**Product: a fork that holds one BT30 tool holder in a tool magazine**

**Who needs it and why**
- Builders and owners of CNC routers and small machining centres, with 8 to 10 forks per machine.
- The spindle pushes the holder in sideways and lets go. Later it clamps the holder again and draws it out.
- The fork is a wear part. Users change it themselves, without teaching the pocket again.

**Volume**
- 20,000 a year.

**It must fit**
- BT30 holder (MAS 403 / JIS B 6339): flange 46 mm across; 60° V groove, 8 mm wide at the rim, 38 mm across its root, centred 13.6 mm from the gauge line; drive slots 16.1 mm wide, presented in line with the entry.
- Magazine plate: two 6 H7 holes, 41 mm apart and 7 mm deep; two M6 threads, also 41 mm apart, 10 mm behind them. The machine supplies screws and washers, tightened to 5 N·m.
- Holder axis: 65.2 mm ahead of the line through the H7 holes.
- Carousel hub: 275 mm diameter, its axis 155 mm behind that line.

**Room and mass**
- 80 mm wide, also while a holder passes; 115 mm long; 20 mm from the plate's face, screw heads included.
- Around the holder, stay 5 mm or more from the gauge line, so that the spindle nose clears.
- 120 g at most, without screws.

**Targets**
- Carry a 3 kg tool and sag 0.5 mm at most.
- Take 150 N along the holder's axis, either way, from a sticking taper without lasting damage.
- Push in and pull out at 80 N or less.
- Keep the tool seated while the magazine accelerates at 5 m/s².
- Hold the holder's axis within 0.3 mm of its place, fork to fork, play included.
- Last 100,000 tool changes without lubrication.
- In a crash, break before the spindle or the magazine does.

**Environment**
- Inside the machine's enclosure: coolant mist, oil and metal chips.

## Design

## What the tool change asks of the fork

Each change bends whatever closes on the holder twice, so 100,000 changes mean 200,000 bends. Three loads matter:

- **Weight:** 3 kg, or 30 N, hanging in the groove for months.
- **Indexing:** 3 kg × 5 m/s² = 15 N, trying to throw the holder out.
- **Sticking taper:** 150 N along the axis. Pulled away from the plate, the fork prises about the rear edge of its mounting, some 5 mm behind the screws and 80 mm from the holder. That is 150 × 80 / 5 = 2,400 N, or 1,200 N a screw.

The last figure makes the joint to the plate as important as the grip.

## Closing on the flange

| Option | For | Against |
|---|---|---|
| Pivoted jaws with springs | Little fatigue in the jaws | Pivots and springs stand among chips; metal jaws are a poor weak link in a crash |
| Two plain arms that spring as a whole | Simplest shape | At the seat's front end an arm gives about 0.4 mm under 47 N (estimate); at that stiffness, 2.4 mm of travel would take some 280 N a side; the push would far exceed 80 N |
| **A slim finger freed from each arm by a curved gap** | Soft grip on a stiff arm, without pivots | The finger fatigues, and creeps until it needs a spring behind it, which also stands among chips |

I take the third. The arm carries the tool and the finger only closes the mouth.

The rounded hook noses stand 41.2 mm apart where they meet the rim of the groove. A 46 mm flange therefore moves each by (46 − 41.2) / 2 = 2.4 mm. The mouth narrows over about 11 mm from lip to nose, which spreads the wedging.

The finger tapers from about 4.2 mm at the closed end of the gap to 2.9 mm near the hook, to even out the strain. At about 51 N a hook (estimate), the section 17 mm from the nose averages 3.25 mm thick after draft: 51 × 17 / (16 × 3.25² / 6) = 31 MPa. Acetal yields at about 65 MPa and endures 30 to 35 MPa for a million bends.

## Keeping the holder in after the plastic creeps

The seated flange leaves each hook about 0.7 mm open, which is 0.7 / 2.4 × 51 = 15 N. The noses touch 21° ahead of the holder's centre, so the two press it back with 2 × 15 × sin 21° = 11 N. Friction of the tool's weight on the groove's flanks adds 0.2 × 30 / cos 30° = 7 N. Together 18 N stands against 15 N.

That preload will creep away in part. So the seat itself runs 11° past the centre on a short inner finger at each side. These stand unstrained while a holder is seated. With 0.05 mm of radial clearance, they catch the holder after 0.05 / sin 11° = 0.3 mm.

That limits the shift, but neither keeps the tool seated nor holds its axis within 0.3 mm. Before release, each hooked finger must be slimmed and backed by a preloaded stainless steel spring, which the model below still lacks. Since oil can take the friction away, the pair must press the holder back with more than the full 15 N of indexing even after the acetal has crept, while the push in and out stays within 80 N.

## A ridge in the V groove

A ridge with 60° flanks runs round the seat at mid-thickness. It is 7.9 mm wide at the seat, and its crest clears the groove's root by 0.8 mm a side, so only the flanks carry. The hooks have slightly narrower ridges that guide the groove without wedging in it.

The body is 16 mm thick, so its face lies 13.6 − 8 = 5.6 mm from the gauge line. A central slot, 14 mm wide and opening to about 20 mm at the seat, lets the arms give a little. It also keeps the seat's rear ends off the edges of the 16.1 mm drive slot.

## Fixing plastic to a plate without losing the clamp

At 5 N·m an M6 screw pulls about 5 / (0.2 × 0.006) = 4,200 N. The washer bears on about 74 mm², which makes 57 MPa. Acetal would creep under that and the screw would go slack.

| Option | Result |
|---|---|
| Screws and pins straight into plastic | The clamp creeps away and the pins loosen |
| One metal bar across the base | Pitch is fixed, but the bar stops the plastic between the fixings from shrinking |
| **Two separate metal inserts, each with a screw hole and a pin** | Metal-to-metal clamp and free shrinkage; the pitch depends on the mould |

Each insert is 10 mm deep, from the plate to the washer. It stands 0.2 mm proud of the recess floor, so the washer bears on metal only. A 6 × 16 mm dowel pin sits 10 mm deep in it and stands 6 mm out, inside the 7 mm hole in the plate.

About 20.6 mm of plastic between the pads shrinks by 2%, or 0.4 mm. The mould must hold each insert about 0.2 mm outward, and trial shots must settle the figure.

## Pieces, materials and processes

| Piece | Material | Process | What it asks of the shape |
|---|---|---|---|
| Fork body, 1 | Acetal: resists oil and coolant, runs dry on steel, bears repeated bending | Injection moulding over both inserts; 20,000 a year justifies a mould | Parting along the ridge's crest, 1° draft both ways, no slides, cored underside |
| Right and left insert, 1 each | Zinc | Die casting, then facing, drilling and reaming | Flat parting at mid-depth, 1° outside draft, 2.5° on the rim and cores |
| Dowel pin, 2 | Steel, ISO 2338, 6 m6 × 16 | Bought | Bore reamed to 5.97 mm for a press fit |

ABS loses on fatigue. Nylon takes up water, and the seat would change size.

## Hollowing the underside

Cells 13.5 mm deep leave a 2.5 mm skin on the mounting side and walls of about 2.5 mm along the arms' sides. Those in the arms take about 630 mm² × 13.5 mm out of each arm, some 24 g together; with solid arms the fork would pass 120 g. The hooked fingers' bending lengths stay solid; a narrow cell runs on round the seat into each inner finger.

A pocket between the inserts keeps that thick area even. The sprue feeds its floor from below, so the mounting face has no scar. The rear edge is hollowed to a 140 mm radius to follow the hub. Each arm also has a 4 mm through hole.

## Order of assembly

1. Cast the inserts; face, drill and ream them; clean them.
2. Set both on locating pins in the mould, inject, cool and eject.
3. Cut the sprue at its stub.
4. Support each insert on an anvil through the 9 mm opening beneath it, and press its dowel pin down to the anvil.
5. Gauge the pins' spacing, and snap a master holder in and out.

## Check against the brief

| Target | Verdict |
|---|---|
| 80 mm wide, holder passing | Met: 71.2 mm at rest, about 75 mm with the hooks open |
| 115 mm long | Met: 103.5 mm |
| 20 mm from the plate | Met: body 16 mm; a 6 mm screw head on a 1.6 mm washer reaches 17.6 mm |
| 5 mm from the gauge line | Met: 5.6 mm |
| Hub clearance | Met: about 2 mm |
| Plate's holes and threads | Not shown: the pins' spacing comes from the mould, and m6 pins are a tight fit in H7 holes, with 0.008 mm of play at most. The inserts' bores must be reamed 41 mm apart after moulding instead of before it, and the pins' free ends eased to slide in |
| 120 g | Met: 101 g |
| Sag of 0.5 mm under 3 kg | To be tested; estimate 0.2 mm at first, to which months of creep must be added |
| 150 N along the axis | To be tested; estimate 30 MPa at most in the plastic. Screw clamp of 4,200 N exceeds 1,200 N |
| 80 N in and out | To be tested; estimate about 45 N, and 63 N at a friction of 0.28 |
| Seated at 5 m/s² | To be tested when new and dry: 18 N against 15 N. Missed where oil takes the friction, which leaves 11 N, and with age, once creep takes the hooks' push below 8 N: the tool shifts about 0.3 mm onto the inner fingers |
| Axis within 0.3 mm | To be tested when new: 0.05 mm of play plus about 0.1 mm of moulding error (estimate). Missed if the hooks' push creeps away or oil lets the tool shift: 0.26 mm of forward play plus the same error makes about 0.36 mm |
| 100,000 changes | To be tested, once the hooked fingers are slimmed and sprung |
| Coolant mist, oil and chips | Acetal resists the liquids. To be tested with chips: if they lodge in the 2.6 mm gaps, these need covers |
| Breaks first in a crash | To be tested; the breaking load must be worked out, and the buyer has yet to say what spindle and magazine bear |
| 20,000 a year | Processes suit it; not costed |

**Weak spots still open**
- Friction may raise the finger's peak stress to about 41 MPa (estimate), above the million-bend range. The slimmer finger must bring it down. The fork stays a wear part, to be changed when it cracks or sags.
- The plastic beside the inserts is only about 1.2 mm thick in places and may crack as it shrinks; the base must be widened there.
- Nothing stops a finger that is forced too far outward. The spring's mount must include a stop.
- If the fork is mounted with its underside up, the cells do not drain. Unless the buyer rules that out, they need drain holes.
- The washers seat on bare zinc, without a steel sleeve. Zinc creeps under 57 MPa, so add the sleeve or prove that enough clamp remains.

design.py (build123d, millimetres) builds the pieces and their assembly, and ends with product, the parts list, where each made piece names the folder of its shop programs. Its other words: bodies: what moves as one, the first standing still; joins: how the copies of a body hold; order: each copy with the way it comes from, and how far; show: about six seconds of the product at work; stands: false if it is held, hung or bolted down; mounted: what a wall, door or bench holds; part_of: the larger machine; limbs: a latch, tab or flap that bends as part of its piece; carries: the load of its use; yearly: how many are made in a year; spec: the ratings, loads, sizes and flows of such a product.

FILE: design.py
"""BT30 tool holder fork: an acetal fork moulded over two zinc inserts, each of which carries a dowel pin."""
from functools import cache
from math import cos, radians, sin, tan

from build123d import *


# On the body and the inserts z = 0 is the mounting face. The body's rear corners lie on y = 0, and its arms point to +y.

# Seat for a BT30 holder (MAS 403 / JIS B 6339): its flange, and the ridge that lies in its V groove
FLANGE_D, GROOVE_W, GROOVE_ANGLE, GROOVE_ROOT_D = 46, 8, 60, 38
SEAT_Y, SEAT_END_ANGLE = 83, 11  # the angle is about the seat's centre, from +x
SEAT_R = FLANGE_D / 2 + 0.05
CREST_R = GROOVE_ROOT_D / 2 + 0.8
RIDGE_W = GROOVE_W - 0.1
FLANK = tan(radians(GROOVE_ANGLE / 2))
TOOL_N, STUCK_TAPER_N = 30, 150  # a 3 kg tool, and the pull of a taper that sticks in the spindle

# Body
THICK, DRAFT, EDGE_R, CORNER_R = 16, 1, 0.5, 1
PARTING, UNDERSIDE = Plane.XY.offset(-THICK / 2), Plane.XY.offset(-THICK)
REAR_X, REAR_R, REAR_BEVEL = 26, 140, 1  # the hollow rear clears a carousel's hub
HUB_Y = -((REAR_R**2 - REAR_X**2) ** 0.5)
HEEL, SIDE_ANGLE, SIDE_LENGTH = (30.4, 4), 4.5, 60
SHOULDER, TIP = (34.6, 94.5), (27.7, 103.5)
SLOT_Y, SLOT_R, SLOT_ANGLE = 40.5, 7, 7  # central slot
POCKET_Y, POCKET_W, POCKET_L, POCKET_DEPTH, POCKET_R = 17, 13.5, 17, 9, 1.5
ARM_HOLE, ARM_HOLE_D = (25, 55.5), 4  # right through

# Spring fingers: a curved gap frees each one, and its hook closes behind the flange. The hook gives 2.4 mm as the flange passes,
# which bends the tapered finger to an even 1.1 to 1.2% strain; a holder goes in and comes out with about 45 N.
GAP_CENTRE, GAP_R, GAP_W, GAP_KNEE_R = (-30, 82), 60, 2.6, 2
GAP_ROOT_ANGLE, GAP_EYE_ANGLE, GAP_KNEE_ANGLE = -12, -9.7, 3.7
NOSE, NOSE_R, THROAT_X, LIP = (20.3, 89.8), 2, 25, (21.8, 102.9)
HOOK_RIDGE_W, HOOK_RIDGE_H, HOOK_RIDGE_R = GROOVE_W - 0.2, 3.7, 3.5  # guides in the groove without wedging
FINGER_ROOT_Y, OUTER_SWING, INNER_SWING = 70, 6.2, 1.2  # degrees that each finger gives as the flange passes
SEATED_SWING = 1.8  # degrees that the hooks stay open on a seated holder; the inner fingers, unstrained, catch it as well
FINGERS = [("inner", (14, 30.2), 88, 23, INNER_SWING), ("outer", (14, 37), 104, 33.2, OUTER_SWING)]  # span in x, end in y, root's x, swing

# Mounting face: two M6 screws (ISO 273 medium holes; 5 N m over ISO 7089 washers) and two ISO 2338 pins, 6 m6
PITCH, SCREW_Y, SCREW_HOLE_D = 41, 7.8, 6.6
PIN_AHEAD, PIN_D, PIN_PROUD = 10, 6, 6
SCREWS = [(side * PITCH / 2, SCREW_Y) for side in (1, -1)]
PINS = [(x, y + PIN_AHEAD) for x, y in SCREWS]
PIN_HOLE_D, PIN_LEAD, PIN_LEAD_ANGLE = PIN_D - 0.03, 0.2, 60  # reamed right through; the pin is pressed down to the anvil
RECESS_W = 13.5  # room for a screw's head and washer
SEAT_PROUD = 0.2  # the zinc stands proud of the recess's floor, so that the washer bears on metal only
ANVIL_D = 9  # opening under each pin, for the press's anvil or a drift

# Underside, cored out to even walls
WALL, RIB = 2.5, 2
CORE_FROM_X, CORE_FROM_Y, CORE_TO_Y = 7.5, 29.5, 64  # the cross wall at the end backs the outer finger's root
RELIEF_W, RELIEF_FROM_Y, RELIEF_TO_Y, RELIEF_DEPTH = 58, 6, 27, 4  # under the base
SEAT_WALL, SEAT_CORE_W, SEAT_CORE_TO_Y = 2, 2.8, 84.5  # the cell runs on round the seat, into the inner finger
WEB_CORES = [(5.9, 17, 2.4), (29.8, 11, 2.6)]  # behind and ahead of the pocket: y, length, width
SPRUE, SPRUE_D = (0, 14.5), 4  # its stub stands under the pocket
HOOK_CORE = [(22.3, 92), (32.7, 90), (32.4, 93.7), (26.7, 101.2), (23.2, 100.9)]

# Inserts: the right one is sized about its screw's axis, and the left one is its mirror image
INSERT_H, CORE_DRAFT = 10, 2.5  # reaches down to the screw's washer, so that it clamps through metal
INSERT_PARTING = Plane.XY.offset(-INSERT_H / 2)
PAD_CORNERS = [(-10.2, -4.1, 1.5), (3.2, -5.3, 0.5), (8.8, -0.7, 1), (9.6, 8.7, 1), (6.8, 10, 2), (6.8, 17.3, 2.5), (-10.2, 17.3, 2.5)]  # x, y, radius
NOTCH_W, NOTCH_OFFSET, NOTCHES = 2.8, 5.7, [(-150, -90), (-30, -50)]  # bearing from the screw, way it opens
KEY_SLOT, KEY_SLOT_L, KEY_HOLE, KEY_W, KEY_DEPTH = (-7, 10), 11, (6, 5.5), 3, 7  # cored from below and filled by the plastic
RIM_CORNER, RIM_W, RIM_L, RIM_H, RIM_R = (-11.7, -2), 20, 21.3, 4, 3  # buried rim at the front and sides, which the plastic grips


def polar(r, angle, centre=(0, SEAT_Y)):
    return Vector(centre) + Vector(r * cos(radians(angle)), r * sin(radians(angle)))


def drafted(profile, height, angle=DRAFT):
    """A prism along z on each face of a sketch, narrowing by the draft angle."""
    prisms = [(Solid.extrude(face, (0, 0, height)), Plane(face.center(), z_dir=(0, 0, height))) for face in profile.faces()]
    return [prism.draft(prism.faces().sort_by(Axis.Z)[1:-1], root, angle) for prism, root in prisms]


def rounded(profile, height, angle=DRAFT):
    """Drafted prisms with the edges of their narrow ends rounded."""
    return [prism.fillet(EDGE_R, prism.edges().group_by(Axis.Z)[-1 if height > 0 else 0]) for prism in drafted(profile, height, angle)]


@cache
def insert_blank(stock=0):
    """The right insert without its screw and pin holes, its mounting face raised by the stock."""
    with BuildSketch(INSERT_PARTING) as pad:
        Polygon(*[corner[:2] for corner in PAD_CORNERS], align=None)
        for x, y, radius in PAD_CORNERS:
            fillet(vertices().sort_by_distance((x, y, 0))[0], radius)
    with BuildSketch(INSERT_PARTING) as notches:
        for bearing, way in NOTCHES:
            with Locations(polar(NOTCH_W, way, polar(NOTCH_OFFSET, bearing, (0, 0)))):
                SlotCenterToCenter(2 * NOTCH_W, NOTCH_W, rotation=way)
    with BuildSketch(INSERT_PARTING) as rim, Locations(RIM_CORNER):
        RectangleRounded(RIM_W, RIM_L, RIM_R, align=Align.MIN)
    with BuildSketch(Plane.XY.offset(-INSERT_H)) as keys:
        with Locations(KEY_SLOT):
            SlotOverall(KEY_SLOT_L, KEY_W, rotation=90)
        with Locations(KEY_HOLE):
            Circle(KEY_W / 2)
    with BuildPart() as blank:
        add(rounded(rim.sketch, RIM_H / 2, CORE_DRAFT) + rounded(rim.sketch, -RIM_H / 2, CORE_DRAFT))
        add(drafted(pad.sketch, INSERT_H / 2 + stock) + drafted(pad.sketch, -INSERT_H / 2))
        # The notches end halfway down, which leaves the washer a full seat
        add(drafted(notches.sketch, INSERT_H, -DRAFT), mode=Mode.SUBTRACT)
        add(rounded(keys.sketch, KEY_DEPTH, CORE_DRAFT), mode=Mode.SUBTRACT)
    return blank.part


def make_right_insert():
    blank = insert_blank()
    with BuildPart() as insert:
        add(blank)
        Hole(SCREW_HOLE_D / 2)
        with Locations((0, PIN_AHEAD)):
            CounterSinkHole(PIN_HOLE_D / 2, PIN_HOLE_D / 2 + PIN_LEAD, counter_sink_angle=PIN_LEAD_ANGLE)
    return insert.part


def make_left_insert():
    return make_right_insert().mirror(Plane.YZ)


def fork_plan():
    """The fork's outline at the parting, where the seat runs along the ridge's crest."""
    rear = (0, HUB_Y + REAR_R)
    throat, eye = (THROAT_X, NOSE[1]), polar(GAP_R, GAP_EYE_ANGLE, GAP_CENTRE)
    knee_out, knee_in = polar(GAP_R + GAP_W, GAP_KNEE_ANGLE + 2, GAP_CENTRE), polar(GAP_R, GAP_KNEE_ANGLE, GAP_CENTRE)
    slot_side = polar(SLOT_R, -SLOT_ANGLE, (0, SLOT_Y))
    with BuildSketch() as plan:
        with BuildLine():
            RadiusArc(rear, (REAR_X, 0), REAR_R)
            Line((REAR_X, 0), HEEL)
            side = PolarLine(HEEL, SIDE_LENGTH, 90 - SIDE_ANGLE)
            TangentArc(side @ 1, SHOULDER, tangent=side % 1)
            Polyline(SHOULDER, TIP, LIP, NOSE, throat, knee_out)
            gap = RadiusArc(knee_out, polar(GAP_R + GAP_W, GAP_ROOT_ANGLE, GAP_CENTRE), GAP_R + GAP_W)
            TangentArc(gap @ 1, eye, tangent=gap % 1)
            RadiusArc(eye, knee_in, -GAP_R)
            Polyline(knee_in, polar(SEAT_R + 1, SEAT_END_ANGLE), (0, SEAT_Y), rear)
        make_face()
        for radius, corners in [(CORNER_R, [(REAR_X, 0), HEEL, SHOULDER, TIP, LIP]), (NOSE_R, [NOSE]),
                                (GAP_KNEE_R, [eye, knee_in]), (GAP_KNEE_R + GAP_W, [throat, knee_out])]:
            fillet([vertices().sort_by_distance(Vector(corner))[0] for corner in corners], radius)
        with Locations((0, SEAT_Y)):
            Circle(CREST_R, mode=Mode.SUBTRACT)
        with Locations((0, SLOT_Y)):
            Circle(SLOT_R, mode=Mode.SUBTRACT)
        Polygon((0, SLOT_Y), slot_side, polar(SEAT_Y - SLOT_Y, 90 - SLOT_ANGLE, slot_side), (0, SEAT_Y), align=None, mode=Mode.SUBTRACT)
        mirror(about=Plane.YZ)
    return plan.sketch


def hook_ridge():
    """The upper half of the ridge on the right hook; its root lies just inside the hook, and its nose follows the seated holder's groove."""
    crest = HOOK_RIDGE_W / 2 - HOOK_RIDGE_H * FLANK
    with BuildPart() as ridge:
        for height, reach, inset, nose_r in [(0, HOOK_RIDGE_H, 0.05, CORNER_R), (crest, HOOK_RIDGE_H - 0.05, 0.1, CORNER_R),
                                             (HOOK_RIDGE_W / 2 + 0.5 * FLANK, -0.5, 0.2, NOSE_R)]:
            with BuildSketch(PARTING.offset(height)):
                rear, front = NOSE[1] + inset, LIP[1] - inset
                Polygon((NOSE[0] - reach, rear), (TIP[0], rear), (TIP[0], front), (LIP[0] - reach, front), align=None)
                nose, lip = vertices().sort_by(Axis.X)[:2]
                fillet(nose, nose_r)
                fillet(vertices().sort_by_distance(lip)[0], HOOK_RIDGE_R)
        loft(ruled=True)
    return ridge.part


def underside_cells():
    """The cells in the arms, the inner fingers, the hooks and the base's cross walls"""
    side = polar(WALL, 180 - SIDE_ANGLE, HEEL)
    slot = polar(SLOT_R + WALL, -SLOT_ANGLE, (0, SLOT_Y))
    with BuildSketch(UNDERSIDE) as cells:
        Rectangle(SEAT_Y, CORE_TO_Y, align=Align.MIN)
        with Locations((0, SEAT_Y)):
            Circle(SEAT_R + SEAT_WALL + SEAT_CORE_W)
        Polygon(slot, (CORE_FROM_X, CORE_FROM_Y), side, polar(SEAT_Y, 90 - SIDE_ANGLE, side), polar(SEAT_Y, 90 - SLOT_ANGLE, slot),
                align=None, mode=Mode.INTERSECT)
        with Locations((0, CORE_FROM_Y)):
            Rectangle(SEAT_Y, SEAT_CORE_TO_Y - CORE_FROM_Y, align=Align.MIN, mode=Mode.INTERSECT)
        for centre, radius in [((0, SEAT_Y), SEAT_R + SEAT_WALL), (ARM_HOLE, ARM_HOLE_D / 2 + RIB)]:
            with Locations(centre):
                Circle(radius, mode=Mode.SUBTRACT)
        with Locations((0, ARM_HOLE[1])):
            Rectangle(SEAT_Y, RIB, mode=Mode.SUBTRACT)
        Polygon(*HOOK_CORE, align=None)
        fillet(vertices(), CORNER_R)
        mirror(about=Plane.YZ)
        for y, length, width in WEB_CORES:
            with Locations((0, y)):
                SlotOverall(length, width)
    return cells.sketch


@cache
def fork_solid():
    """The body with the inserts' room still filled."""
    plan, ridge, cells = fork_plan(), hook_ridge(), underside_cells()
    with BuildSketch() as holes, Locations(ARM_HOLE, (-ARM_HOLE[0], ARM_HOLE[1])):
        Circle(ARM_HOLE_D / 2)
    with BuildSketch() as pocket, Locations((0, POCKET_Y)):
        RectangleRounded(POCKET_W, POCKET_L, POCKET_R)
    with BuildSketch(UNDERSIDE) as recesses:
        with Locations((PITCH / 2, 0)):
            SlotCenterToCenter(2 * SCREW_Y, RECESS_W, rotation=90)
        with Locations((PITCH / 2, SCREW_Y + PIN_AHEAD)):
            Circle(ANVIL_D / 2)
        mirror(about=Plane.YZ)
    with BuildSketch(UNDERSIDE) as relief:
        with Locations((0, RELIEF_FROM_Y)):
            RectangleRounded(RELIEF_W, RELIEF_TO_Y - RELIEF_FROM_Y, POCKET_R, align=(Align.CENTER, Align.MIN))
        with Locations(SPRUE):
            Circle(SPRUE_D / 2, mode=Mode.SUBTRACT)
    past = SEAT_END_ANGLE + 4  # the seat runs out in the gaps
    with BuildPart() as fork:
        # Upper half: plate, seat down to the ridge, holes, rounded edges, the hooks' ridges
        add(drafted(PARTING * plan, THICK / 2))
        with BuildSketch(Plane((0, SEAT_Y, -THICK / 2), polar(1, 180 - past, (0, 0)), polar(1, 90 - past, (0, 0)))):
            lean = (THICK - RIDGE_W) / 2 * tan(radians(DRAFT))
            Polygon((CREST_R, RIDGE_W / 2 - (SEAT_R - CREST_R) * FLANK), (SEAT_R, RIDGE_W / 2), (SEAT_R + lean, THICK / 2), (CREST_R, THICK / 2), align=None)
        revolve(axis=Axis((0, SEAT_Y, 0), (0, 0, 1)), revolution_arc=180 + 2 * past, mode=Mode.SUBTRACT)
        add(drafted(holes.sketch, -THICK / 2), mode=Mode.SUBTRACT)
        fillet(faces().sort_by(Axis.Z)[-1].outer_wire().edges(), EDGE_R)
        add([ridge, ridge.mirror(Plane.YZ)])
        mirror(about=PARTING)
        # Pocket between the inserts
        add(rounded(pocket.sketch, -POCKET_DEPTH), mode=Mode.SUBTRACT)
        fillet(faces().sort_by(Axis.Z)[-1].inner_wires().sort_by(Axis.Y)[0].edges(), EDGE_R)
        # Underside: recesses for the screws' heads, and the bevel between them with its corners rounded
        add(drafted(recesses.sketch, THICK - INSERT_H + SEAT_PROUD), mode=Mode.SUBTRACT)
        with Locations((0, HUB_Y, -THICK)):
            Cone(REAR_R + REAR_BEVEL, REAR_R, THICK - INSERT_H, rotation=(0, 0, -90), align=(Align.CENTER, Align.CENTER, Align.MIN), mode=Mode.SUBTRACT)
        fillet(edges(Select.LAST).filter_by(GeomType.HYPERBOLA), CORNER_R)
        # Cores under the arms and the base
        add(rounded(cells, THICK - WALL) + rounded(relief.sketch, RELIEF_DEPTH), mode=Mode.SUBTRACT)
    return fork.part


def make_fork_body():
    solid, room = fork_solid(), Pos(SCREWS[0]) * insert_blank()
    with BuildPart() as body:
        add(solid)
        add([room, room.mirror(Plane.YZ)], mode=Mode.SUBTRACT)
    return body.part


def make_pin():
    """ISO 2338 dowel pin, 6 m6 x 16."""
    with BuildPart() as pin:
        Cylinder(PIN_D / 2, INSERT_H + PIN_PROUD, align=(Align.CENTER, Align.CENTER, Align.MIN))
        chamfer(pin.edges().filter_by(GeomType.CIRCLE), PIN_D / 10)
    return pin.part


if __name__ == "__main__":
    fork_body, right_insert, left_insert, pin = make_fork_body(), make_right_insert(), make_left_insert(), make_pin()
    assembly = Compound(children=[
        Location((0, 0, THICK)) * fork_body,  # Fork body-1
        Location((*SCREWS[0], THICK)) * right_insert,  # Right insert-1
        Location((*SCREWS[1], THICK)) * left_insert,  # Left insert-1
        *[Location((x, y, THICK - INSERT_H)) * pin for x, y in PINS],  # Dowel pin
    ])

product = {
    "name": "BT30 tool holder fork",
    "yearly": 20000,
    "part_of": "tool magazine of a CNC router or mill",
    "pieces": {
        "Fork body": {"folder": "fork_body", "material": "acetal (POM)", "finish": "#eceefa plastic"},
        "Right insert": {"folder": "right_insert", "material": "zinc", "finish": "zinc"},
        "Left insert": {"folder": "left_insert", "material": "zinc", "finish": "zinc"},
        "Dowel pin": {"bought": "ISO2338 6x16"},
    },
    "bodies": {"fork": ["Fork body-1", "Right insert-1", "Left insert-1", "Dowel pin-1", "Dowel pin-2"]},
    "joins": [["Fork body-1", "Right insert-1", "overmould"], ["Fork body-1", "Left insert-1", "overmould"],
              ["Dowel pin-1", "Right insert-1", "press"], ["Dowel pin-2", "Left insert-1", "press"]],
    "limbs": [{"name": f"{hand} {name} finger", "of": "Fork body-1",
               "box": [[min(side * x for x in across), FINGER_ROOT_Y, -THICK - 1], [max(side * x for x in across), end, 1]],
               "at": [side * root, FINGER_ROOT_Y, -THICK / 2], "axis": [0, 0, -side], "range": [0, swing]}
              for name, across, end, root, swing in FINGERS for hand, side in (("right", 1), ("left", -1))],
    "order": [{"put": ["Right insert-1", "Left insert-1"]},
              {"put": ["Fork body-1"], "from": [0, 0, 1], "travel": 20},  # it is not put on but moulded round the inserts
              {"put": ["Dowel pin-1", "Dowel pin-2"], "from": [0, 0, 1], "travel": 15}],
    "show": [{"move": {f"{hand} {name} finger": swing for hand in ("right", "left") for name, swing in (("outer", outer), ("inner", inner))}, "seconds": seconds}
             for outer, inner, seconds in [(OUTER_SWING, 0, 1.5), (OUTER_SWING / 2, INNER_SWING, 0.5), (SEATED_SWING, 0, 1),
                                           (OUTER_SWING / 2, INNER_SWING, 1), (OUTER_SWING, 0, 0.5), (0, 0, 1.5)]],
    "stands": False,
    "mounted": ["Right insert-1", "Left insert-1"],
    "carries": [{"on": ["Fork body-1"], "newtons": TOOL_N}],
    "spec": {"size": [71, 103.5, THICK + PIN_PROUD], "grams": 101,
             "mates": [["Fork body-1", "BT30 flange groove", [0, SEAT_Y, THICK / 2], [0, 0, 1]], ["Fork body-1", f"holes {PITCH}"]],
             "loads": [{"on": "Fork body-1", "newtons": STUCK_TAPER_N / 2, "way": [0, 0, -1], "at": [*tuple(polar(CREST_R + 1, angle))[:2], THICK / 2]}
                       for angle in (-20, 200)]},
}
